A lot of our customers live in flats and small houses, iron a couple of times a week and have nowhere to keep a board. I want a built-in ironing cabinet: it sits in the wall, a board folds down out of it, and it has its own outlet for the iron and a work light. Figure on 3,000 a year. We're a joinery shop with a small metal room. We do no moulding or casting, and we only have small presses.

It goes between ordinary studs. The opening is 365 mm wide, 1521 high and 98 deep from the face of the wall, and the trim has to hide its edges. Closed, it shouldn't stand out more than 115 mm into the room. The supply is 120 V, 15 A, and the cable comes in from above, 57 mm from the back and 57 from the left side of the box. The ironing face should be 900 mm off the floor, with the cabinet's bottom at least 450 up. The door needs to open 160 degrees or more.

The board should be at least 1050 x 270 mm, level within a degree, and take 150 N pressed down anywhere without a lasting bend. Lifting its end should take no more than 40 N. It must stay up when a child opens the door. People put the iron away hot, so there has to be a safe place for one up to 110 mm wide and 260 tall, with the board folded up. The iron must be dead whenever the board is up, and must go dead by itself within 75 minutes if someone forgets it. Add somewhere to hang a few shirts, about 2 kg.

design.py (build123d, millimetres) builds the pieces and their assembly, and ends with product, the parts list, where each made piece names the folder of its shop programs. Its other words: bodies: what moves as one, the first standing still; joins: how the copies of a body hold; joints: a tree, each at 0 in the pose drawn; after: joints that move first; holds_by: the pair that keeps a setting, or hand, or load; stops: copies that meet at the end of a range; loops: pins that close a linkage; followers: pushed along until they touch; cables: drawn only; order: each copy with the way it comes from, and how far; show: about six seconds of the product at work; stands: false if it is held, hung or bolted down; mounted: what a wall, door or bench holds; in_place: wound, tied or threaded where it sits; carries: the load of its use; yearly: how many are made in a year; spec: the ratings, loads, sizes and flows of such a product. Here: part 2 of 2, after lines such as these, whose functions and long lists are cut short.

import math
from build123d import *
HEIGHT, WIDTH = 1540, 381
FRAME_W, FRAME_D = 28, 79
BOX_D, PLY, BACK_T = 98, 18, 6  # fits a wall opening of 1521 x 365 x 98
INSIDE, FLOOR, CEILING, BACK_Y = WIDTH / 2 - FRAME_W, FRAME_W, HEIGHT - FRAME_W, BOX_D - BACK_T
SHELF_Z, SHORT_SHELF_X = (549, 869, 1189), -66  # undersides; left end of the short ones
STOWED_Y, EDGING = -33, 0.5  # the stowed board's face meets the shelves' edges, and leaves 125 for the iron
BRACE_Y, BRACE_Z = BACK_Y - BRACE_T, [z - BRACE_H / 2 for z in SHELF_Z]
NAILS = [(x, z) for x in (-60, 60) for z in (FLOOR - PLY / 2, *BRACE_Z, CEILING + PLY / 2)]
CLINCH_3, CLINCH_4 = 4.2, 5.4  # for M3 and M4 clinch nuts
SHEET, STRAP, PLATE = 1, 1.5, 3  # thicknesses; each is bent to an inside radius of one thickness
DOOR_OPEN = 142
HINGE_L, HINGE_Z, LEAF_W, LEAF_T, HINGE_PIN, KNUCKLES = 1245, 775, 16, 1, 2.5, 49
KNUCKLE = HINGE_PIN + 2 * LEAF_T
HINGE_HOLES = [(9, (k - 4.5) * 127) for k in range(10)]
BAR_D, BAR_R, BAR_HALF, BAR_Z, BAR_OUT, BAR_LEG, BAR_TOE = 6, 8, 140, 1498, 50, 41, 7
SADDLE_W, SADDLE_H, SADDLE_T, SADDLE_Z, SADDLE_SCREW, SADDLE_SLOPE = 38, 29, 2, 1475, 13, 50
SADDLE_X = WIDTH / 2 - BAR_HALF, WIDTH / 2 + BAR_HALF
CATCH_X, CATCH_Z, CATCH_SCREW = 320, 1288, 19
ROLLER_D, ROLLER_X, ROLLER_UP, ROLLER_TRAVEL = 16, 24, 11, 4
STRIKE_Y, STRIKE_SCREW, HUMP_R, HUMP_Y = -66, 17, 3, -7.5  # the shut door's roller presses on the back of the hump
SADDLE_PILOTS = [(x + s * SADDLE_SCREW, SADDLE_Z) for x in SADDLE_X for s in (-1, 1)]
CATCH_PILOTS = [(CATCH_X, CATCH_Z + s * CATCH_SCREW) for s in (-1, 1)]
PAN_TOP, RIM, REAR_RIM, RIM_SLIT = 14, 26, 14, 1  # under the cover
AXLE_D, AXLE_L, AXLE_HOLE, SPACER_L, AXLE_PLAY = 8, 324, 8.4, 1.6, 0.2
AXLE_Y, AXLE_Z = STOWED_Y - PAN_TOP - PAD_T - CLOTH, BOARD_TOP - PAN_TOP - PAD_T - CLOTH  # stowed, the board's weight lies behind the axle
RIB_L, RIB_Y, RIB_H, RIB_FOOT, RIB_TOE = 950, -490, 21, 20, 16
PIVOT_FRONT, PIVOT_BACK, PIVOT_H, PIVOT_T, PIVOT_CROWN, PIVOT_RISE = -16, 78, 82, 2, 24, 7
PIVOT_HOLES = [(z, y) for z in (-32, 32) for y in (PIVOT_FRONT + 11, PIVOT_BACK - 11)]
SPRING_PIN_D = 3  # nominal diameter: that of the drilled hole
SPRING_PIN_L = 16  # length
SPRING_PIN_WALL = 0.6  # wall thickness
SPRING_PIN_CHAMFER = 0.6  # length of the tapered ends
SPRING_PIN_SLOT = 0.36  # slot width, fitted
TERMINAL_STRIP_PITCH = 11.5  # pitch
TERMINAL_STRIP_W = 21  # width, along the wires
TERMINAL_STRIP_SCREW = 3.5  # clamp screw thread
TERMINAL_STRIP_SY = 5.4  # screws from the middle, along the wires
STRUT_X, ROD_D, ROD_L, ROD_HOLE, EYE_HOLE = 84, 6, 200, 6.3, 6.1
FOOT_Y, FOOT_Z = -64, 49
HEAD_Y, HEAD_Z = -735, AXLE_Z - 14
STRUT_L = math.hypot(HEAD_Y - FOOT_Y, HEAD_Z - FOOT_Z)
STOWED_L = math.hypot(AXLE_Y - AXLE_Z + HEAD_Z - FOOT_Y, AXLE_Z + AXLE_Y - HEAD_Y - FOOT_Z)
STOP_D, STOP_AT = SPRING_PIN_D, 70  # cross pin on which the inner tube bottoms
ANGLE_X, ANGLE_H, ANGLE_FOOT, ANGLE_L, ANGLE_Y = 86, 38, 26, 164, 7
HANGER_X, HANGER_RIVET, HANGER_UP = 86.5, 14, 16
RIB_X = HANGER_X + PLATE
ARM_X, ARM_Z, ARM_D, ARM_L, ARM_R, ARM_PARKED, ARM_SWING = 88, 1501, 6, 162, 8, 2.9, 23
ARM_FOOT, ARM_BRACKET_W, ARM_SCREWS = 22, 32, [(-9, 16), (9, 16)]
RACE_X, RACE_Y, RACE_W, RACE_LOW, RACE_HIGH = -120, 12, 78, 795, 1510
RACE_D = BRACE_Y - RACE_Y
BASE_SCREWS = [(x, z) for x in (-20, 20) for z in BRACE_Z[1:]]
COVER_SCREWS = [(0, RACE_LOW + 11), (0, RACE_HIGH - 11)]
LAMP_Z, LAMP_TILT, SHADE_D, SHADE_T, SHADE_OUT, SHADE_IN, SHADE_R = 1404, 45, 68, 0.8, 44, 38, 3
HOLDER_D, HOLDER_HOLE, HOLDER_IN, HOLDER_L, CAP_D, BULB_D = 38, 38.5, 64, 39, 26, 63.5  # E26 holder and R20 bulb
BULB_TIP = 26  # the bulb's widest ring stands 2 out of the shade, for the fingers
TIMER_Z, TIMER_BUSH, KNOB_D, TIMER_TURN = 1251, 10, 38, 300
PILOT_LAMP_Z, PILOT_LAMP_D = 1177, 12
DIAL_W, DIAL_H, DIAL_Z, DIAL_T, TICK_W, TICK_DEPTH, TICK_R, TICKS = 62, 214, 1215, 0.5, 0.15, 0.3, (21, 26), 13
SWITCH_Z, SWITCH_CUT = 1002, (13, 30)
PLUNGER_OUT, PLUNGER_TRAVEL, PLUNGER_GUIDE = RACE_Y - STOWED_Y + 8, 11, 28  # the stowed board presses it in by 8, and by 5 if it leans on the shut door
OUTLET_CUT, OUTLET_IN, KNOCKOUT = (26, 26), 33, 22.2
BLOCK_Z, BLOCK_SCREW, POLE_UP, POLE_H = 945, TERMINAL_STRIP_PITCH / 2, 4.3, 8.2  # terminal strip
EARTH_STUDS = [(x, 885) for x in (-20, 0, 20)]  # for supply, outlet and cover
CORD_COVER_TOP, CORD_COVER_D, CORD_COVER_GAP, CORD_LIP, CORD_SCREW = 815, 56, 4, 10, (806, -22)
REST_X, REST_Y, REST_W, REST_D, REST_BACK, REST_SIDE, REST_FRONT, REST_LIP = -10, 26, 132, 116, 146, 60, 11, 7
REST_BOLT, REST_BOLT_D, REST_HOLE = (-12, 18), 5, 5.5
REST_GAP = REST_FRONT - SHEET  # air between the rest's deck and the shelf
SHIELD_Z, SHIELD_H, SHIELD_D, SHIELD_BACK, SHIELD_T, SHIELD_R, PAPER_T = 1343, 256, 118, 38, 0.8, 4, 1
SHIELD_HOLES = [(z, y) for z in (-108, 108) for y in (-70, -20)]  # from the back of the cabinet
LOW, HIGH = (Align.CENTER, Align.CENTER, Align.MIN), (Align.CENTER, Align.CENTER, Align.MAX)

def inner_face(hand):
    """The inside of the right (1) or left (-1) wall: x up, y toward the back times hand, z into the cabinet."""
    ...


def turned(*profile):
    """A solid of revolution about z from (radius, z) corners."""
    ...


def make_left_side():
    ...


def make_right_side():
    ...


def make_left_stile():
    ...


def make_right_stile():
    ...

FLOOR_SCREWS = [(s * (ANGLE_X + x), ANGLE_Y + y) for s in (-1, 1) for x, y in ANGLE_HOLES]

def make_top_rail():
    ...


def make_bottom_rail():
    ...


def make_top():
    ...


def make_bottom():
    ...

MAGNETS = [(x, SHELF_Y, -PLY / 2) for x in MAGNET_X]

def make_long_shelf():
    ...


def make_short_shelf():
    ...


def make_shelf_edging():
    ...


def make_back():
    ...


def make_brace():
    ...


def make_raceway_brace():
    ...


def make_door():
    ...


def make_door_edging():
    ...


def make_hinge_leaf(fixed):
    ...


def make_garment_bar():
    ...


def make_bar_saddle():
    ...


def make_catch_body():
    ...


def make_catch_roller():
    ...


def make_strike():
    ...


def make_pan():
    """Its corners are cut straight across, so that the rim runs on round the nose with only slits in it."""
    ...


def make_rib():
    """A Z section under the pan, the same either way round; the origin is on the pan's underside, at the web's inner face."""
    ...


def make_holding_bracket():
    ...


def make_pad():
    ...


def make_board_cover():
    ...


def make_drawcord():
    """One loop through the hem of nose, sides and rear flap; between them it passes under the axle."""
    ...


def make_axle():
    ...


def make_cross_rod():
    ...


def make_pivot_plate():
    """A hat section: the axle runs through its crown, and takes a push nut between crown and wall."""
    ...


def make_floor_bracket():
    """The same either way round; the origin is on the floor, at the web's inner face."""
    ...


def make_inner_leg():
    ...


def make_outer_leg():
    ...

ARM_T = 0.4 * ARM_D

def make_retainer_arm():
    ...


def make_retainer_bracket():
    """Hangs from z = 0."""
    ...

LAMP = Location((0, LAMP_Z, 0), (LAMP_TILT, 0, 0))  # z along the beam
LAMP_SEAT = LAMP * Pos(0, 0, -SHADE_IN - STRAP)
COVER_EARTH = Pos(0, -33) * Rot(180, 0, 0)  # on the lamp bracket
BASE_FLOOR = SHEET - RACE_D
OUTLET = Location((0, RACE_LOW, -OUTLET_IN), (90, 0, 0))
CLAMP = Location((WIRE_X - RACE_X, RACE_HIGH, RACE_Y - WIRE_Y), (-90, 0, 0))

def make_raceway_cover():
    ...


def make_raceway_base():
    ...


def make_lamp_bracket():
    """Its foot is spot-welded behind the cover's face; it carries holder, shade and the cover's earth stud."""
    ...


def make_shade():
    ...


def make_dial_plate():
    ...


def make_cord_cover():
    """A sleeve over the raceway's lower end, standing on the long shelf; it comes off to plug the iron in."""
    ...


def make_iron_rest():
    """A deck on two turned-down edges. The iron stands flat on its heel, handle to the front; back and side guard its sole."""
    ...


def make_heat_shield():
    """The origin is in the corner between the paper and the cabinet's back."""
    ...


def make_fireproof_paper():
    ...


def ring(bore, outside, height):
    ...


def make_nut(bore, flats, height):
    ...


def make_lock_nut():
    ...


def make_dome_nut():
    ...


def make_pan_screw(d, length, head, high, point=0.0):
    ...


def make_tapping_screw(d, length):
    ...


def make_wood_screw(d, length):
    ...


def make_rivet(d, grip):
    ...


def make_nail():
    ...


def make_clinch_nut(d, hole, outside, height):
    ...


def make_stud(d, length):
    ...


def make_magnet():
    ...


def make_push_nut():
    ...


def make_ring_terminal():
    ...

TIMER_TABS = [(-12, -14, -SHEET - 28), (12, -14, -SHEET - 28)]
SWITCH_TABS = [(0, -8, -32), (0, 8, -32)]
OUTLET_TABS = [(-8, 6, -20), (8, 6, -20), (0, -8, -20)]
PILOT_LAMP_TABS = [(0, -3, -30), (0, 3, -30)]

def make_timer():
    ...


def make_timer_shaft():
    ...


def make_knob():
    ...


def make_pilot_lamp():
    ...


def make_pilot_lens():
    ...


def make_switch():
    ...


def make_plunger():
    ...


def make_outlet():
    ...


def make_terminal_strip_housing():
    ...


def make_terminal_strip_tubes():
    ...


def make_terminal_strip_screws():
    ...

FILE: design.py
def make_spring_pin_pin():
    with BuildPart() as pin:
        with Locations((0, 0, -SPRING_PIN_L / 2)):
            Cylinder(SPRING_PIN_D / 2, SPRING_PIN_L)
            chamfer(pin.edges().filter_by(GeomType.CIRCLE), SPRING_PIN_CHAMFER, 0.5 * SPRING_PIN_WALL)
            Cylinder(SPRING_PIN_D / 2 - SPRING_PIN_WALL, SPRING_PIN_L, mode=Mode.SUBTRACT)
        with Locations((0, -SPRING_PIN_D / 2, -SPRING_PIN_L / 2)):
            Box(SPRING_PIN_SLOT, SPRING_PIN_D, SPRING_PIN_L, mode=Mode.SUBTRACT)
    return pin.part


def make_cable_clamp():
    neck = KNOCKOUT / 2 - 0.1
    return turned((4.5, -12), (neck - 1, -12), (neck + 0.6, -SHEET), (neck, -SHEET), (neck, 0), (13, 0), (13, 3), (4.5, 3))

def make_lamp_holder():
    back, tip = SHADE_IN + STRAP - HOLDER_IN, SHADE_IN + STRAP - BULB_TIP
    return turned((0, back), (14, back), (17, back + 6), (17, -3), (22, -3), (22, 0), (HOLDER_D / 2, 0), (HOLDER_D / 2, HOLDER_L), (CAP_D / 2, HOLDER_L), (CAP_D / 2, tip), (0, tip))


def make_bulb():
    with BuildPart() as bulb:
        with BuildSketch(Plane.XZ):
            with BuildLine():
                Polyline((0, 92), (0, 0), (6, 0), (CAP_D / 2, 5), (CAP_D / 2, 27), (16, 40), (BULB_D / 2, 72))
                ThreePointArc((BULB_D / 2, 72), (BULB_D / 2 - 3, 81), (24, 86))
                RadiusArc((24, 86), (0, 92), -51)
            make_face()
        revolve(axis=Axis.Z)
    return bulb.part


# ---------- The iron that stands on the top shelf: x along its sole, z up from it

IRON_LEAN, IRON_TURN, IRON_L, IRON_W, IRON_X, IRON_Y = 16, -6, 246, 114, 161, 24
IRON_HEEL = Plane(Location((-57, 0, 0), (0, 90 + IRON_LEAN, 180)))


def iron_plan(z, rear, nose, width):
    with BuildSketch(Plane.XY.offset(z)) as plan:
        with BuildLine():
            Spline((rear, 0.45 * width), (0.3 * nose, 0.5 * width), (0.7 * nose, 0.36 * width), (nose, 0))
            mirror(about=Plane.XZ)
            Line((rear, 0.45 * width), (rear, -0.45 * width))
        make_face()
    return plan.sketch


def make_iron_sole():
    with BuildPart() as sole:
        extrude(iron_plan(0, 0, IRON_L, IRON_W - 6), amount=4, dir=(0, 0, 1))
    return sole.part


def make_iron_body():
    with BuildPart() as body:
        with BuildSketch(Plane.XZ) as handle:
            Polygon((-60, 50), (150, 50), (160, 75), (180, 104), (128, 134), (-60, 142), align=None)
            fillet(handle.vertices().group_by(Axis.X)[-1], 10)
            with Locations((70, 97)):
                SlotOverall(116, 34, mode=Mode.SUBTRACT)
        extrude(amount=14, both=True)
        fillet(body.faces().filter_by(Plane.XZ).edges(), 5)
        add(make_iron_tank(), mode=Mode.SUBTRACT)
        loft([iron_plan(4, -4, IRON_L, IRON_W), iron_plan(30, -56, IRON_L - 14, IRON_W)])
        with BuildSketch(IRON_HEEL) as heel:
            Polygon((28, -50), (156, -28), (156, 28), (28, 50), align=None)
            fillet(heel.vertices(), 10)
        extrude(amount=12)
        with Locations(IRON_HEEL * Location((150, 0, 11), (0, 90, 0))):
            Cone(9, 5, 66, align=LOW)  # the cord's boot
        split(bisect_by=IRON_HEEL)
    return body.part


def make_iron_tank():
    with BuildPart() as tank:
        loft([iron_plan(30, -56, 215, IRON_W - 4), iron_plan(58, -56, 180, IRON_W - 12), iron_plan(76, -56, 150, IRON_W - 48)])
        split(bisect_by=IRON_HEEL.offset(12))
    return tank.part


# ---------- Where the pieces stand

FLIP = Rot(0, 180, 0)
RIGHT, LEFT = inner_face(1), inner_face(-1)
ROOF = Pos(0, 0, CEILING) * FLIP
HINGE_AT = WIDTH / 2, -FRAME_D - KNUCKLE / 2, 0
DOOR = Pos(HINGE_AT) * Rot(0, 0, DOOR_OPEN) * Plane((0, -KNUCKLE / 2, 0), x_dir=(-1, 0, 0), z_dir=(0, 1, 0)).location
LEAVES = Plane((WIDTH / 2, -FRAME_D, HINGE_Z), x_dir=(-1, 0, 0), z_dir=(0, -1, 0)).location, DOOR * Pos(0, HINGE_Z)
CATCH, STRIKE = DOOR * Pos(CATCH_X, CATCH_Z), LEFT * Pos(CATCH_Z, -STRIKE_Y)
BOARD = Pos(0, AXLE_Y, AXLE_Z)
PIVOTS = LEFT * Pos(AXLE_Z, -AXLE_Y) * Rot(0, 0, 180), RIGHT * Pos(AXLE_Z, AXLE_Y)
FOOT, HEAD = Vector(0, FOOT_Y, FOOT_Z), Vector(0, HEAD_Y, HEAD_Z)
ALONG = (HEAD - FOOT).normalized()
RACE = Pos(RACE_X, RACE_Y, 0) * Rot(90, 0, 0)
TIMER, PILOT_LAMP, SWITCH = RACE * Pos(0, TIMER_Z), RACE * Pos(0, PILOT_LAMP_Z, DIAL_T), RACE * Pos(0, SWITCH_Z)
COVER_SEATS = [RACE * Pos(x, z) for x, z in COVER_SCREWS] + [RACE * Pos(RACE_W / 2 + SHEET, *CORD_SCREW) * Rot(0, 90, 0)]
BLOCK = RACE * Pos(0, BLOCK_Z, BASE_FLOOR)
EARTHS = [RACE * Pos(x, z, BASE_FLOOR) * Rot(0, 0, 90 if x else -90) for x, z in EARTH_STUDS] + [RACE * LAMP_SEAT * COVER_EARTH]
ARM = Plane((ARM_X, 0, ARM_Z), x_dir=(-1, 0, 0), z_dir=(0, -1, 0)).location * Rot(0, 0, -ARM_PARKED)
REST = Pos(REST_X, REST_Y, SHELF_Z[0] + PLY)
SHIELD = RIGHT * Pos(SHIELD_Z, BACK_Y)
IRON = Pos(IRON_X, IRON_Y, SHELF_Z[2] + PLY) * Rot(0, 0, IRON_TURN + 180) * IRON_HEEL.location.inverse()
DOOR_SHUT = -DOOR_OPEN - math.degrees(math.atan(KNUCKLE / (WIDTH - EDGING)))


def upright(x, y, z):
    """A plate that stands square to x: its own x toward the back, y up, z to the right."""
    return Plane.YZ.offset(x).location * Pos(y, z)


def at(place, *point):
    return list((place * Pos(*point)).position)


def toward(place, *way):
    return list((place * Pos(*way)).position - place.position)


if __name__ == "__main__":
    screw_35, screw_42, hinge_screw = make_tapping_screw(3.5, 13), make_tapping_screw(4.2, 16), make_wood_screw(3, 16)
    nail, rivet, terminal = make_nail(), make_rivet(4, PLATE + STRAP), make_ring_terminal()
    assembly = Compound(children=[
        LEFT * make_left_side(),  # Left side-1
        RIGHT * make_right_side(),  # Right side-1
        Pos(0, 0, FLOOR) * make_bottom(),  # Bottom-1
        ROOF * make_top(),  # Top-1
        Pos(0, BRACE_Y, BRACE_Z[0]) * Rot(90, 0, 0) * make_brace(),  # Brace-1
        *[Pos(0, BRACE_Y, z) * Rot(90, 0, 0) * make_raceway_brace() for z in BRACE_Z[1:]],  # Raceway brace
        Pos(0, 0, SHELF_Z[0] + PLY) * make_long_shelf(),  # Long shelf-1
        *[Pos(0, 0, z + PLY) * make_short_shelf() for z in SHELF_Z[1:]],  # Short shelf
        *[Pos(0, 0, z + PLY) * Location(at, (-90, 0, 0)) * make_magnet() for z in SHELF_Z[1:] for at in MAGNETS],  # Board magnet
        *[Pos(0, 0, z + PLY) * make_shelf_edging() for z in SHELF_Z[1:]],  # Shelf edging
        Plane((0, BACK_Y, 0), x_dir=(0, 0, 1), z_dir=(0, -1, 0)).location * make_back(),  # Back-1
        *[Pos(x, BOX_D, z) * Rot(-90, 0, 0) * nail for x, z in NAILS],  # Nail
        LEFT * make_left_stile(),  # Left stile-1
        RIGHT * make_right_stile(),  # Right stile-1
        Pos(0, 0, FLOOR) * make_bottom_rail(),  # Bottom rail-1
        ROOF * make_top_rail(),  # Top rail-1

        DOOR * make_door(),  # Door-1
        DOOR * make_door_edging(),  # Door edging-1
        LEAVES[0] * make_hinge_leaf(True),  # Frame leaf-1
        LEAVES[1] * make_hinge_leaf(False),  # Door leaf-1
        *[leaf * Pos(x, z, LEAF_T + 0.4) * hinge_screw for leaf in LEAVES for x, z in HINGE_HOLES],  # Hinge screw
        DOOR * Pos(WIDTH / 2, BAR_Z) * make_garment_bar(),  # Garment bar-1
        *[DOOR * Pos(x, SADDLE_Z) * make_bar_saddle() for x in SADDLE_X],  # Bar saddle
        CATCH * make_catch_body(),  # Catch body-1
        CATCH * Pos(ROLLER_X, 0, ROLLER_UP) * make_catch_roller(),  # Catch roller-1
        *[DOOR * Pos(x, z, SADDLE_T) * screw_35 for x, z in SADDLE_PILOTS],  # Saddle screw
        *[DOOR * Pos(x, z, SHEET) * screw_35 for x, z in CATCH_PILOTS],  # Catch screw
        STRIKE * make_strike(),  # Strike-1
        *[STRIKE * Pos(s * STRIKE_SCREW, 0, SHEET) * screw_35 for s in (-1, 1)],  # Strike screw

        BOARD * make_pan(),  # Pan-1
        *[BOARD * Pos(0, RIB_Y, PAN_TOP - SHEET) * Rot(0, 0, turn) * Pos(RIB_X, 0) * make_rib() for turn in (180, 0)],  # Rib
        BOARD * Pos(0, 0, PAN_TOP) * make_pad(),  # Pad-1
        BOARD * make_board_cover(),  # Board cover-1
        BOARD * make_drawcord(),  # Drawcord-1
        BOARD * make_axle(),  # Axle-1
        *[pivot * Pos(0, 0, PIVOT_RISE + PIVOT_T + AXLE_PLAY) * ring(AXLE_HOLE, 16, SPACER_L) for pivot in PIVOTS],  # Spacer
        *[pivot * make_pivot_plate() for pivot in PIVOTS],  # Pivot plate
        *[pivot * Pos(0, 0, PIVOT_RISE) * FLIP * make_push_nut() for pivot in PIVOTS],  # Push nut
        *[inner_face(s) * Pos(AXLE_Z + z, s * (AXLE_Y + y), PIVOT_T) * screw_42 for s in (-1, 1) for z, y in PIVOT_HOLES],  # Pivot screw
        *[Pos(end) * make_cross_rod() for end in (FOOT, HEAD)],  # Cross rod
        *[Plane(FOOT + (s * STRUT_X, 0, 0), x_dir=ALONG, z_dir=(1, 0, 0)).location * make_inner_leg() for s in (-1, 1)],  # Inner leg
        *[Plane(HEAD + (s * STRUT_X, 0, 0), x_dir=-ALONG, z_dir=(1, 0, 0)).location * make_outer_leg() for s in (-1, 1)],  # Outer leg
        *[Plane(HEAD + (s * STRUT_X, 0, 0), x_dir=-ALONG, z_dir=(1, 0, 0)).location * Pos(STOP_AT, 0, SPRING_PIN_L / 2) * Rot(0, 0, -90) * make_spring_pin_pin() for s in (-1, 1)],  # Stop pin

        *[upright(x, HEAD_Y, HEAD_Z) * make_holding_bracket() for x in (-RIB_X, HANGER_X)],  # Holding bracket
        *[upright(x, HEAD_Y + k * HANGER_RIVET, HEAD_Z + HANGER_UP) * rivet for x in (-HANGER_X, RIB_X + STRAP) for k in (-1, 1)],  # Bracket rivet
        *[Pos(0, ANGLE_Y, FLOOR) * Rot(0, 0, turn) * Pos(ANGLE_X, 0) * make_floor_bracket() for turn in (180, 0)],  # Floor bracket
        *[Pos(x, y, FLOOR + PLATE) * screw_42 for x, y in FLOOR_SCREWS],  # Floor screw

        Pos(ARM_X, 0, CEILING) * make_retainer_bracket(),  # Retainer bracket-1
        ARM * make_retainer_arm(),  # Retainer arm-1
        ARM * Pos(0, 0, ARM_T / 2) * ring(4.3, 9, 0.5),  # Wave washer-1
        ARM * Pos(0, 0, ARM_T / 2 + 0.5) * make_pan_screw(4, 12, 8, 3.1),  # Arm screw-1
        ARM * Pos(0, 0, -ARM_T / 2 - STRAP) * FLIP * make_lock_nut(),  # Arm nut-1
        *[ROOF * Pos(-ARM_X - x, y, STRAP) * screw_35 for x, y in ARM_SCREWS],  # Retainer screw

        RACE * make_raceway_base(),  # Raceway base-1
        *[RACE * Pos(x, z, BASE_FLOOR) * screw_35 for x, z in BASE_SCREWS],  # Base screw
        RACE * OUTLET * make_outlet(),  # Outlet-1
        RACE * CLAMP * make_cable_clamp(),  # Cable clamp-1
        BLOCK * make_terminal_strip_housing(),  # Terminal strip housing-1
        BLOCK * make_terminal_strip_tubes(),  # Terminal strip tubes-1
        BLOCK * make_terminal_strip_screws(),  # Terminal strip screws-1
        *[BLOCK * Pos(s * BLOCK_SCREW, 0, POLE_H) * make_pan_screw(3, 12, 5.6, 2.4) for s in (-1, 1)],  # Block screw
        *[BLOCK * Pos(s * BLOCK_SCREW, 0, -SHEET) * FLIP * make_clinch_nut(3, CLINCH_3, 6.3, 1.5) for s in (-1, 1)],  # Block nut
        *[earth * Pos(0, 0, -t) * make_stud(4, 8) for earth, t in zip(EARTHS, (SHEET, SHEET, SHEET, STRAP))],  # Earth stud
        *[earth * ring(4.3, 8, 0.5) for earth in EARTHS],  # Star washer
        *[earth * Pos(0, 0, 0.5) * terminal for earth in EARTHS],  # Ring terminal
        *[earth * Pos(0, 0, 2.1) * make_nut(4, 7, 3.2) for earth in EARTHS],  # Earth nut
        RACE * make_raceway_cover(),  # Raceway cover-1
        *[seat * make_pan_screw(4, 6, 8, 3.1) for seat in COVER_SEATS],  # Cover screw
        *[seat * Pos(0, 0, -2 * SHEET) * FLIP * make_clinch_nut(4, CLINCH_4, 7.9, 2) for seat in COVER_SEATS],  # Cover nut
        RACE * make_lamp_bracket(),  # Lamp bracket-1
        RACE * LAMP_SEAT * Pos(0, 0, STRAP) * make_shade(),  # Shade-1
        RACE * LAMP_SEAT * make_lamp_holder(),  # Lamp holder-1
        RACE * LAMP_SEAT * Pos(0, 0, STRAP + SHADE_T) * ring(HOLDER_D, 50, 7),  # Shade ring-1
        RACE * LAMP * Pos(0, 0, -BULB_TIP) * make_bulb(),  # Bulb-1
        TIMER * make_dial_plate(),  # Dial plate-1
        TIMER * make_timer(),  # Timer-1
        TIMER * make_timer_shaft(),  # Timer shaft-1
        TIMER * Pos(0, 0, DIAL_T) * make_nut(TIMER_BUSH, 14, 3),  # Timer nut-1
        TIMER * make_knob(),  # Knob-1
        PILOT_LAMP * make_pilot_lamp(),  # Indicator-1
        PILOT_LAMP * Pos(0, 0, -2) * make_pilot_lens(),  # Indicator lens-1
        PILOT_LAMP * Pos(0, 0, -DIAL_T - SHEET - 2.5) * make_nut(PILOT_LAMP_D, 15, 2.5),  # Indicator nut-1
        SWITCH * make_switch(),  # Safety switch-1
        SWITCH * make_plunger(),  # Switch plunger-1
        RACE * make_cord_cover(),  # Cord cover-1

        REST * make_iron_rest(),  # Iron rest-1
        REST * Pos(*REST_BOLT, REST_FRONT) * FLIP * make_stud(REST_BOLT_D, 35),  # Rest bolt-1
        REST * Pos(REST_BOLT) * ring(5.3, 10, REST_GAP),  # Rest spacer-1
        REST * Pos(*REST_BOLT, -PLY) * FLIP * ring(5.3, 10, 1),  # Rest washer-1
        REST * Pos(*REST_BOLT, -PLY - 1) * FLIP * make_dome_nut(),  # Rest nut-1
        SHIELD * make_fireproof_paper(),  # Fireproof paper-1
        SHIELD * Pos(0, 0, PAPER_T) * make_heat_shield(),  # Heat shield-1
        *[SHIELD * Pos(z, y, PAPER_T + SHIELD_T) * screw_35 for z, y in SHIELD_HOLES],  # Shield screw
        IRON * make_iron_body(),  # Iron-1
        IRON * make_iron_sole(),  # Iron sole-1
        IRON * make_iron_tank(),  # Iron tank-1
    ])


def made(material, finish, *names):
    return {name: {"folder": name.lower().replace(" ", "_"), "material": material, "finish": finish} for name in names}


def bought(what, finish, material, *names, **more):
    return {name: {"bought": what, "finish": finish, "material": material, **more} for name in names}


def standard(what, *names):
    return {name: {"bought": what} for name in names}


def thread(male, d, pitch, z0, z1):
    return [{"male": male, "d": d, "pitch": pitch, "from": [0, 0, z0], "to": [0, 0, z1]}]


def strip_threads(male, top):
    places = [(k * TERMINAL_STRIP_PITCH, s * TERMINAL_STRIP_SY) for k in (-1, 0, 1) for s in (-1, 1)]
    return [{"male": male, "d": TERMINAL_STRIP_SCREW, "pitch": 0.6, "from": [x, y, 6.35], "to": [x, y, top]} for x, y in places]


def copies(name, last, first=1):
    return [f"{name}-{k}" for k in range(first, last + 1)]


def put(what, *moves):
    """A step of assembly; the moves lead from the piece's place out into the open."""
    return {"put": [what] if isinstance(what, str) else what, **({"path": [list(move) for move in moves]} if moves else {})}


def group(name, *steps):
    return {"group": name, "steps": list(steps)}


def wire(colour, *points):
    """One core of the wiring, 14 AWG for 105 C. Each point is a place and the way that the wire runs there."""
    return {"d": 2.8, "finish": f"{colour} plastic", "through": [["cabinet", place, way] for place, way in points]}


def leaves(place, tab):
    return at(place, tab[0], tab[1], tab[2] - 8), toward(place, 0, 0, -1)


def enters(place, tab):
    return leaves(place, tab)[0], toward(place, 0, 0, 1)


def runs(x, z, deep, way):
    return at(RACE, x, z, -deep), [0, 0, way]


def pole(k, end, way):
    return at(BLOCK, k * TERMINAL_STRIP_PITCH, end * (TERMINAL_STRIP_W / 2 - 2), POLE_UP), [0, 0, way]


def supply(k):
    return [(at(RACE * CLAMP, 3 * k, 0, z), [0, 0, -1]) for z in (36, -10)] + [runs(3 * k - 31.5, z, 56, -1) for z in (1455, 1350, 1020)]


def earth_lug(k, sense):
    return at(EARTHS[k], 7, 0, 2.6), toward(EARTHS[k], sense, 0, 0)


def holder_lead(side):
    return at(RACE * LAMP_SEAT, side * 17, 0, -14), toward(RACE * LAMP_SEAT, side, -1, 0)


PAINT, ZINC, WHITE = "#e4e2d6 paint", "zinc steel", "white plastic"
OUT, UP, DOWN = (0, -250, 0), (0, 0, 60), (0, 0, -60)
TO_LEFT, TO_RIGHT, BEHIND, OFF_DOOR = (-40, 0, 0), (40, 0, 0), (0, 80, 0), toward(DOOR, 0, 0, 60)
BEAM, BRACES, STOWED = toward(RACE * LAMP, 0, 0, 120), ["Brace-1", *copies("Raceway brace", 2)], {"board": -90}
SIDES, RAILS, STILES = ["Left side-1", "Right side-1"], ["Bottom rail-1", "Top rail-1"], ["Left stile-1", "Right stile-1"]
STRIP = "terminal strip, 3 poles, 6 mm2, 450 V, 41 A"
EARTH_STACK = "Star washer", "Ring terminal", "Earth nut"
GLUED = [
    *[(side, part) for side in SIDES for part in ("Bottom-1", "Top-1", "Long shelf-1", "Back-1", *BRACES)],
    *[("Right side-1", shelf) for shelf in copies("Short shelf", 2)], *zip(BRACES, ["Long shelf-1", *copies("Short shelf", 2)]),
    *zip(SIDES, STILES), *zip(("Bottom-1", "Top-1"), RAILS), *[(stile, rail) for stile in STILES for rail in RAILS],
    *zip(copies("Short shelf", 2), copies("Shelf edging", 2)), *[(f"Short shelf-{1 + k // 2}", magnet) for k, magnet in enumerate(copies("Board magnet", 4))],
    ("Door-1", "Door edging-1"), ("Dial plate-1", "Raceway cover-1"),
]

product = {
    "name": "Built-in ironing cabinet",
    "yearly": 3000,
    "pieces": {
        **made("plywood", PAINT, "Left side", "Right side", "Bottom", "Top", "Long shelf", "Short shelf"),
        **made("MDF", PAINT, "Back"),
        **made("pine", PAINT, "Brace", "Raceway brace", "Left stile", "Right stile", "Bottom rail", "Top rail"),
        **made("plywood", "#dea878 maple", "Door"),
        **made("steel DC01", PAINT, "Raceway base", "Raceway cover", "Lamp bracket", "Cord cover", "Iron rest"),
        **made("steel HC340LA", "#a9b0a4 paint", "Pan"),  # yields at 340 MPa, for the rim's corner slits and the vents
        **made("steel DC01", "#a9b0a4 paint", "Rib"),
        **made("steel DC01", ZINC, "Retainer bracket", "Pivot plate", "Holding bracket", "Floor bracket"),
        **made("mild steel S235", ZINC, "Axle", "Cross rod", "Inner leg", "Outer leg"),
        **made("structural steel S355", ZINC, "Garment bar", "Retainer arm", "Bar saddle"),  # bright-drawn rod, and strip
        **made("aluminium 1050-H14", "aluminium", "Shade"),
        **made("aluminium 5052-H32", "aluminium", "Heat shield"),
        **made("PET", "#d3c4bd plastic", "Dial plate"),
        **made("card", "light grey card", "Fireproof paper"),  # incombustible ceramic-fibre paper
        **made("felt", "white felt", "Pad"),
        **made("fabric", "#adadab fabric", "Board cover"),
        **bought("maple veneer edge banding 18 x 0.5", "#dea878 maple", "maple", "Door edging"),
        **bought("paintable edge banding 18 x 0.5", PAINT, "melamine", "Shelf edging"),
        **bought("braided polyester cord 3 mm", "white fabric", "fabric", "Drawcord", grams=12),
        **bought("push-on retaining washer for 8 mm rod, spring steel, holds 900 N", ZINC, "spring steel", "Push nut"),
        **bought("piano hinge 32 x 1, 1245 long, steel, holes every 127", "nickel", "steel", "Frame leaf", "Door leaf"),
        **bought("spring roller catch, 16 mm roller", ZINC, "steel", "Catch body"),
        **bought("spring roller catch, 16 mm roller", WHITE, "acetal", "Catch roller"),
        **bought("strike plate for roller catch", ZINC, "steel", "Strike"),
        **bought("round spacer M5 x 10, bore 5.3, outside 10, nylon", WHITE, "PA6", "Rest spacer"),
        **bought("slotted spring pin ISO 8752 3 x 16, heavy duty, 6.32 kN", "blackened steel", "spring steel", "Stop pin", grams=0.53),
        **bought("nail 1.2 x 20, lost head 1.8, steel", "bright steel", "mild steel wire", "Nail", grams=0.17),
        **bought("snap-in outlet NEMA 5-15R, 125 V 15 A", WHITE, "PA6", "Outlet"),
        **bought("push-in cable clamp 3/8 in, self-gripping, nylon", "black plastic", "PA6", "Cable clamp"),
        **bought(STRIP, WHITE, "PA6", "Terminal strip housing", grams=6.5),
        **bought(STRIP, "brass", "brass", "Terminal strip tubes", grams=7.4, threads=strip_threads(False, 6.95)),
        **bought(STRIP, ZINC, "zinc steel", "Terminal strip screws", grams=3, threads=strip_threads(True, 13.55)),
        **bought("star lock washer M4", ZINC, "spring steel", "Star washer"),
        **bought("bare ring terminal 2.5 mm2, M4", "tin", "copper", "Ring terminal"),
        **bought("lamp holder E26 with shade ring, 250 V 660 W", WHITE, "bakelite", "Lamp holder", threads=thread(True, HOLDER_D, 2, 0, HOLDER_L) + thread(False, CAP_D, 3.6, HOLDER_L - 21, HOLDER_L)),
        **bought("lamp holder E26 with shade ring, 250 V 660 W", WHITE, "bakelite", "Shade ring", threads=thread(False, HOLDER_D, 2, 0, 7)),
        **bought("reflector bulb R20 E26, 120 V 30 W", "white glass", "glass", "Bulb", grams=30, threads=thread(True, CAP_D, 3.6, 5, 26)),
        **bought("spring-wound timer switch, 60 minutes, 125 V 20 A", "black plastic", "bakelite", "Timer", grams=90, threads=thread(True, TIMER_BUSH, 1, 0, 4)),
        **bought("spring-wound timer switch, 60 minutes, 125 V 20 A", ZINC, "steel", "Timer shaft"),
        **bought("thin panel nut M10x1, hexagon 14", "nickel", "brass", "Timer nut", threads=thread(False, TIMER_BUSH, 1, 0, 3)),
        **bought("pointer knob 38 mm for 6 mm D shaft", WHITE, "ABS", "Knob"),
        **bought("panel indicator lamp 12 mm, neon, 120 V AC, red, nylon body", "light grey plastic", "PA6", "Indicator", grams=5, threads=thread(True, PILOT_LAMP_D, 1, 0, -28)),
        **bought("panel indicator lamp 12 mm, neon, 120 V AC, red, nylon body", "red plastic", "PC", "Indicator lens"),
        **bought("panel indicator lamp 12 mm, neon, 120 V AC, red, nylon body", "light grey plastic", "PA6", "Indicator nut", threads=thread(False, PILOT_LAMP_D, 1, 0, 2.5)),
        **bought("snap-in plunger switch, long reach, normally closed, spring return, 125 V 16 A", WHITE, "PA6", "Safety switch", "Switch plunger"),
        **bought("steam iron", WHITE, "PP", "Iron", prop=True, grams=700),
        **bought("steam iron", "stainless steel", "aluminium", "Iron sole", prop=True, grams=250),
        **bought("steam iron", "#b9c6dc plastic", "PP", "Iron tank", prop=True, grams=60),
        **standard("WOOD 3x16", "Hinge screw"),
        **standard("TAPPING 3.5x13", "Saddle screw", "Catch screw", "Strike screw", "Retainer screw", "Base screw", "Shield screw"),
        **standard("TAPPING 4.2x16", "Pivot screw", "Floor screw"),
        **standard("ISO7045 M4x6", "Cover screw"), **standard("CLINCH M4", "Cover nut"),
        **standard("ISO7045 M3x12", "Block screw"), **standard("CLINCH M3", "Block nut"),
        **standard("RIVET 4x4.5", "Bracket rivet"), **standard("NYLON M8", "Spacer"),
        **standard("MAGNET 12x20", "Board magnet"),  # neodymium N42: each draws the pan with about 4 N through edging, cloth and pad
        **standard("ISO7045 M4x12", "Arm screw"), **standard("DIN137 M4", "Wave washer"), **standard("ISO10511 M4", "Arm nut"),  # the nut sets the arm's friction
        **standard("STUD M4x8", "Earth stud"), **standard("ISO4032 M4", "Earth nut"),
        **standard("STUD M5x35", "Rest bolt"), **standard("ISO7089 M5", "Rest washer"), **standard("DIN1587 M5", "Rest nut"),
    },
    "bodies": {
        "cabinet": SIDES,
        "door": ["Door-1", "Door edging-1", "Door leaf-1", *copies("Hinge screw", 20, 11), "Garment bar-1", *copies("Bar saddle", 2), *copies("Saddle screw", 4), "Catch body-1", *copies("Catch screw", 2)],
        "roller": ["Catch roller-1"],
        "board": ["Pan-1", *copies("Rib", 2), "Pad-1", "Board cover-1", "Drawcord-1", *copies("Holding bracket", 2), *copies("Bracket rivet", 4)],
        "inner legs": ["Cross rod-1", *copies("Inner leg", 2)],
        "outer legs": ["Cross rod-2", *copies("Outer leg", 2), *copies("Stop pin", 2)],
        "retainer": ["Retainer arm-1"],
        "knob": ["Timer shaft-1", "Knob-1"],
        "plunger": ["Switch plunger-1"],
    },
    "joins": [
        *[[a, b, "glue"] for a, b in GLUED],
        *[["Pan-1", rib, "weld"] for rib in copies("Rib", 2)], ["Raceway cover-1", "Lamp bracket-1", "weld"],  # spot welds
        *[[f"Cross rod-{k}", leg, "weld"] for k, name in ((1, "Inner leg"), (2, "Outer leg")) for leg in copies(name, 2)],  # TIG, on the inner side of each eye
        *[[pin, leg, "press"] for pin, leg in zip(copies("Stop pin", 2), copies("Outer leg", 2))],
        *[[part, "Raceway base-1", "press"] for part in copies("Earth stud", 3) + copies("Block nut", 2) + copies("Cover nut", 2)],  # clinched: the sheet flows into a groove in each shank
        ["Earth stud-4", "Lamp bracket-1", "press"], ["Cover nut-3", "Raceway cover-1", "press"], ["Rest bolt-1", "Iron rest-1", "press"],
        *[[nut, "Axle-1", "press"] for nut in copies("Push nut", 2)],  # their teeth bite, so that the axle ties the plates together
        ["Knob-1", "Timer shaft-1", "press"],  # pushed onto the flat, where the knob's own spring clip grips
        ["Outlet-1", "Raceway base-1", "snap"], ["Safety switch-1", "Raceway cover-1", "snap"], ["Cable clamp-1", "Raceway base-1", "snap"],
        ["Board cover-1", "Pad-1", "sew"], ["Board cover-1", "Drawcord-1", "sew"],  # the cord draws the hem in under the rim
        ["Iron-1", "Short shelf-2", "rests"],
    ],
    "joints": [
        # The hand carries the board all the way, as it has no spring or damper; the struts hold it level.
        {"name": "board", "type": "hinge", "on": "cabinet", "moves": "board", "at": [0, AXLE_Y, AXLE_Z], "axis": [1, 0, 0], "range": [-90, 0], "holds_by": "hand"},
        {"name": "struts", "type": "hinge", "on": "cabinet", "moves": "inner legs", "at": list(FOOT), "axis": [1, 0, 0]},
        {"name": "stroke", "type": "slide", "on": "inner legs", "moves": "outer legs", "at": list(HEAD), "axis": list(ALONG), "range": [0, STOWED_L - STRUT_L]},
        # The arm's range ends on the stowed board; with the board down it can be pushed further
        {"name": "retainer", "type": "hinge", "on": "cabinet", "moves": "retainer", "at": [ARM_X, 0, ARM_Z], "axis": [0, -1, 0], "range": [0, ARM_SWING], "after": STOWED, "holds_by": ["Wave washer-1", "Retainer arm-1"]},
        {"name": "door", "type": "hinge", "on": "cabinet", "moves": "door", "at": list(HINGE_AT), "axis": [0, 0, 1], "range": [DOOR_SHUT, 180 - DOOR_OPEN], "after": STOWED},
        {"name": "roller", "type": "slide", "on": "door", "moves": "roller", "at": at(CATCH, ROLLER_X, 0, ROLLER_UP), "axis": toward(CATCH, -1, 0, 0), "range": [0, ROLLER_TRAVEL]},
        {"name": "timer", "type": "hinge", "on": "cabinet", "moves": "knob", "at": at(TIMER, 0, 0, 0), "axis": [0, 1, 0], "range": [0, TIMER_TURN]},
        {"name": "plunger", "type": "slide", "on": "cabinet", "moves": "plunger", "at": at(SWITCH, 0, -5, 0), "axis": [0, 1, 0], "range": [0, PLUNGER_TRAVEL]},
    ],
    "loops": [{"between": ["outer legs", "board"], "at": list(HEAD), "axis": [1, 0, 0]}],
    "stops": [
        {"joint": "board", "at": 0, "between": ["Inner leg-1", "Stop pin-1"]},
        {"joint": "board", "at": -90, "between": ["Board cover-1", "Shelf edging-2"]},
        {"joint": "door", "at": DOOR_SHUT, "between": ["Door-1", "Left stile-1"]},
        {"joint": "door", "at": 180 - DOOR_OPEN, "between": ["Door edging-1", "Right stile-1"]},
    ],
    "followers": [
        {"joint": "roller", "between": ["Catch roller-1", "Strike-1"], "toward": -1},
        {"joint": "plunger", "between": ["Switch plunger-1", "Board cover-1"], "toward": -1},
    ],

    # Live: supply, safety switch, timer, then outlet, lamp and indicator side by side. The 15 A breaker of the branch circuit protects every core.
    "cables": [  # the first three are the cores of the installer's cable, without its sheath; the cover's leads have slack to lift it off
        wire("black", *supply(-1), pole(-1, 1, -1)),
        wire("white", *supply(0), pole(0, 1, -1)),
        wire("green", *supply(1), runs(-26, BLOCK_Z, 48, -1), earth_lug(0, -1)),
        wire("black", pole(-1, 1, 1), runs(-8, 978, 50, 1), enters(SWITCH, SWITCH_TABS[0])),
        wire("black", leaves(SWITCH, SWITCH_TABS[1]), runs(-12, 1060, 50, 1), runs(-12, 1190, 50, 1), enters(TIMER, TIMER_TABS[0])),
        wire("red", leaves(TIMER, TIMER_TABS[1]), runs(13, 1190, 52, -1), runs(13, 1000, 52, -1), pole(1, 1, -1)),
        wire("red", pole(1, -1, -1), runs(10, 900, 46, -1), runs(10, 860, 40, -1), enters(RACE * OUTLET, OUTLET_TABS[1])),
        wire("white", pole(0, -1, -1), runs(-10, 900, 46, -1), runs(-10, 860, 40, -1), enters(RACE * OUTLET, OUTLET_TABS[0])),
        wire("green", earth_lug(1, 1), enters(RACE * OUTLET, OUTLET_TABS[2])),
        wire("red", holder_lead(1), runs(31, 1410, 50, -1), runs(30, 1290, 51, -1), runs(28, 1030, 51, -1), pole(1, 1, -1)),
        wire("white", holder_lead(-1), runs(-31, 1410, 50, -1), runs(-30, 1290, 51, -1), runs(-24, 1030, 51, -1), pole(0, 1, -1)),
        wire("red", leaves(PILOT_LAMP, PILOT_LAMP_TABS[1]), runs(6, 1205, 48, 1), enters(TIMER, TIMER_TABS[1])),
        wire("white", leaves(PILOT_LAMP, PILOT_LAMP_TABS[0]), runs(-4, 1130, 46, -1), runs(-18, 1030, 40, -1), runs(-18, 880, 32, -1), enters(RACE * OUTLET, OUTLET_TABS[0])),
        wire("green", earth_lug(3, 1), runs(33, 1405, 56, -1), runs(33, 1000, 57, -1), runs(26, BLOCK_Z, 48, -1), earth_lug(2, -1)),
    ],
    "order": [
        put("Left side-1"),
        put(["Bottom-1", "Top-1", *BRACES], TO_RIGHT), put("Long shelf-1", OUT), put("Right side-1", TO_RIGHT),
        put(copies("Short shelf", 2), OUT), put(copies("Board magnet", 4), OUT), put(copies("Shelf edging", 2), OUT),
        put("Back-1", BEHIND), put(copies("Nail", len(NAILS)), BEHIND),
        put(RAILS, OUT), put("Left stile-1", TO_LEFT), put("Right stile-1", TO_RIGHT),
        put("Fireproof paper-1", TO_LEFT, OUT), put("Heat shield-1", TO_LEFT, OUT), put(copies("Shield screw", 4), TO_LEFT, OUT),
        put("Strike-1", TO_RIGHT, OUT), put(copies("Strike screw", 2), TO_RIGHT, OUT),
        group("base", put("Raceway base-1"), put(copies("Earth stud", 3) + copies("Block nut", 2), BEHIND), put(copies("Cover nut", 2), (0, 10, 0), TO_RIGHT),
              put("Outlet-1", DOWN), put([f"Terminal strip {part}-1" for part in ("housing", "tubes", "screws")], OUT), put(copies("Block screw", 2), OUT),
              *[put(copies(name, 3), OUT) for name in EARTH_STACK]),
        put("@base", OUT), put(copies("Base screw", 4), OUT), put("Cable clamp-1", UP),
        group("controls", put("Lamp bracket-1"), put("Earth stud-4", BEAM), put("Raceway cover-1", OUT), put("Cover nut-3", (-10, 0, 0), BEHIND),
              *[put(f"{name}-4", toward(EARTHS[3], 0, 0, 100)) for name in EARTH_STACK],
              put("Shade-1", BEAM), put("Lamp holder-1", [-v for v in BEAM]), put("Shade ring-1", BEAM), put("Dial plate-1", OUT),
              put(["Timer-1", "Timer shaft-1"], BEHIND), put("Timer nut-1", OUT), put("Knob-1", OUT),
              put(["Indicator-1", "Indicator lens-1"], OUT), put("Indicator nut-1", BEHIND), put(["Safety switch-1", "Switch plunger-1"], OUT)),
        put("@controls", (0, -RACE_D - 1, 0), (5, 0, 0), OUT), put(copies("Cover screw", 2), OUT), put("Bulb-1", BEAM), put("Cord cover-1", OUT), put("Cover screw-3", TO_RIGHT, OUT),
        group("retainer", put("Retainer bracket-1"), put("Retainer arm-1", OUT), put("Wave washer-1", OUT), put("Arm screw-1", OUT), put("Arm nut-1", BEHIND)),
        put("@retainer", DOWN, OUT), put(copies("Retainer screw", 2), DOWN, OUT),
        group("rest", put("Iron rest-1"), put("Rest bolt-1", UP), put("Rest spacer-1", DOWN)), put("@rest", UP, OUT), put("Rest washer-1", DOWN, OUT), put("Rest nut-1", DOWN, OUT),
        group("inner legs", put("Cross rod-1"), put("Inner leg-1", TO_LEFT), put("Inner leg-2", TO_RIGHT)),
        group("struts", put("Cross rod-2"), put("Outer leg-1", TO_LEFT), put("Outer leg-2", TO_RIGHT), put("Stop pin-1", TO_LEFT), put("Stop pin-2", TO_RIGHT),
              put("@inner legs", ALONG * -STRUT_L), put(["Holding bracket-1", "Floor bracket-1"], TO_LEFT), put(["Holding bracket-2", "Floor bracket-2"], TO_RIGHT)),
        # Rivets go in straight and are set in place; the cover's hem is drawn tight once it is on
        group("board", put("Pan-1"), put(copies("Rib", 2), DOWN), put("@struts", DOWN),
              put(copies("Bracket rivet", 2), TO_RIGHT, DOWN), put(copies("Bracket rivet", 4, 3), TO_LEFT, DOWN),
              put("Pad-1", UP), put("Board cover-1", UP), {**put("Drawcord-1"), "in_place": "tied"}, put("Axle-1", (AXLE_L + 10, 0, 0)),
              *[put(f"{name}-{k}", way) for name in ("Spacer", "Pivot plate", "Push nut") for k, way in ((1, TO_LEFT), (2, TO_RIGHT))]),
        put("@board", OUT), put(copies("Pivot screw", 4), TO_RIGHT, OUT), put(copies("Pivot screw", 8, 5), TO_LEFT, OUT), put(copies("Floor screw", 6), UP, OUT),
        group("door", put("Door-1"), put("Door edging-1", OFF_DOOR), put("Garment bar-1", OFF_DOOR), put(copies("Bar saddle", 2), OFF_DOOR),
              put(["Catch body-1", "Catch roller-1"], OFF_DOOR), put(copies("Saddle screw", 4) + copies("Catch screw", 2), OFF_DOOR),
              put(["Frame leaf-1", "Door leaf-1"], OFF_DOOR), put(copies("Hinge screw", 20, 11), OFF_DOOR)),
        put("@door", OUT), put(copies("Hinge screw", 10), OUT),
        put(["Iron-1", "Iron sole-1", "Iron tank-1"], (-22, 0, 0), OUT),
    ],
    "show": [
        {"move": {"timer": 180}, "seconds": 0.7}, {"light": True, "seconds": 0.7}, {"move": STOWED, "seconds": 1.2}, {"light": False, "seconds": 0.1},
        {"move": {"retainer": ARM_SWING}, "seconds": 0.4}, {"move": {"door": DOOR_SHUT}, "seconds": 1}, {"move": {"door": 0}, "seconds": 1},
        {"move": {"retainer": 0}, "seconds": 0.4}, {"move": {"board": 0}, "seconds": 1.2}, {"light": True, "seconds": 0.4},
    ],
    "carries": [{"on": ["Pan-1"], "newtons": 150}, {"on": ["Garment bar-1"], "newtons": 20}],
    "stands": False,
    "mounted": SIDES,  # screwed to the wall's studs by the installer, before the raceway's cover goes back on
    "spec": {"size": [None, None, HEIGHT], "volts": 120, "watts": 1800,  # 15 A for iron and lamp together
             "loads": [{"on": "Pan-1", "newtons": 150, "way": [0, 0, -1], "at": at(BOARD, 0, -1004, PAN_TOP)}]},  # ironing on the nose
}
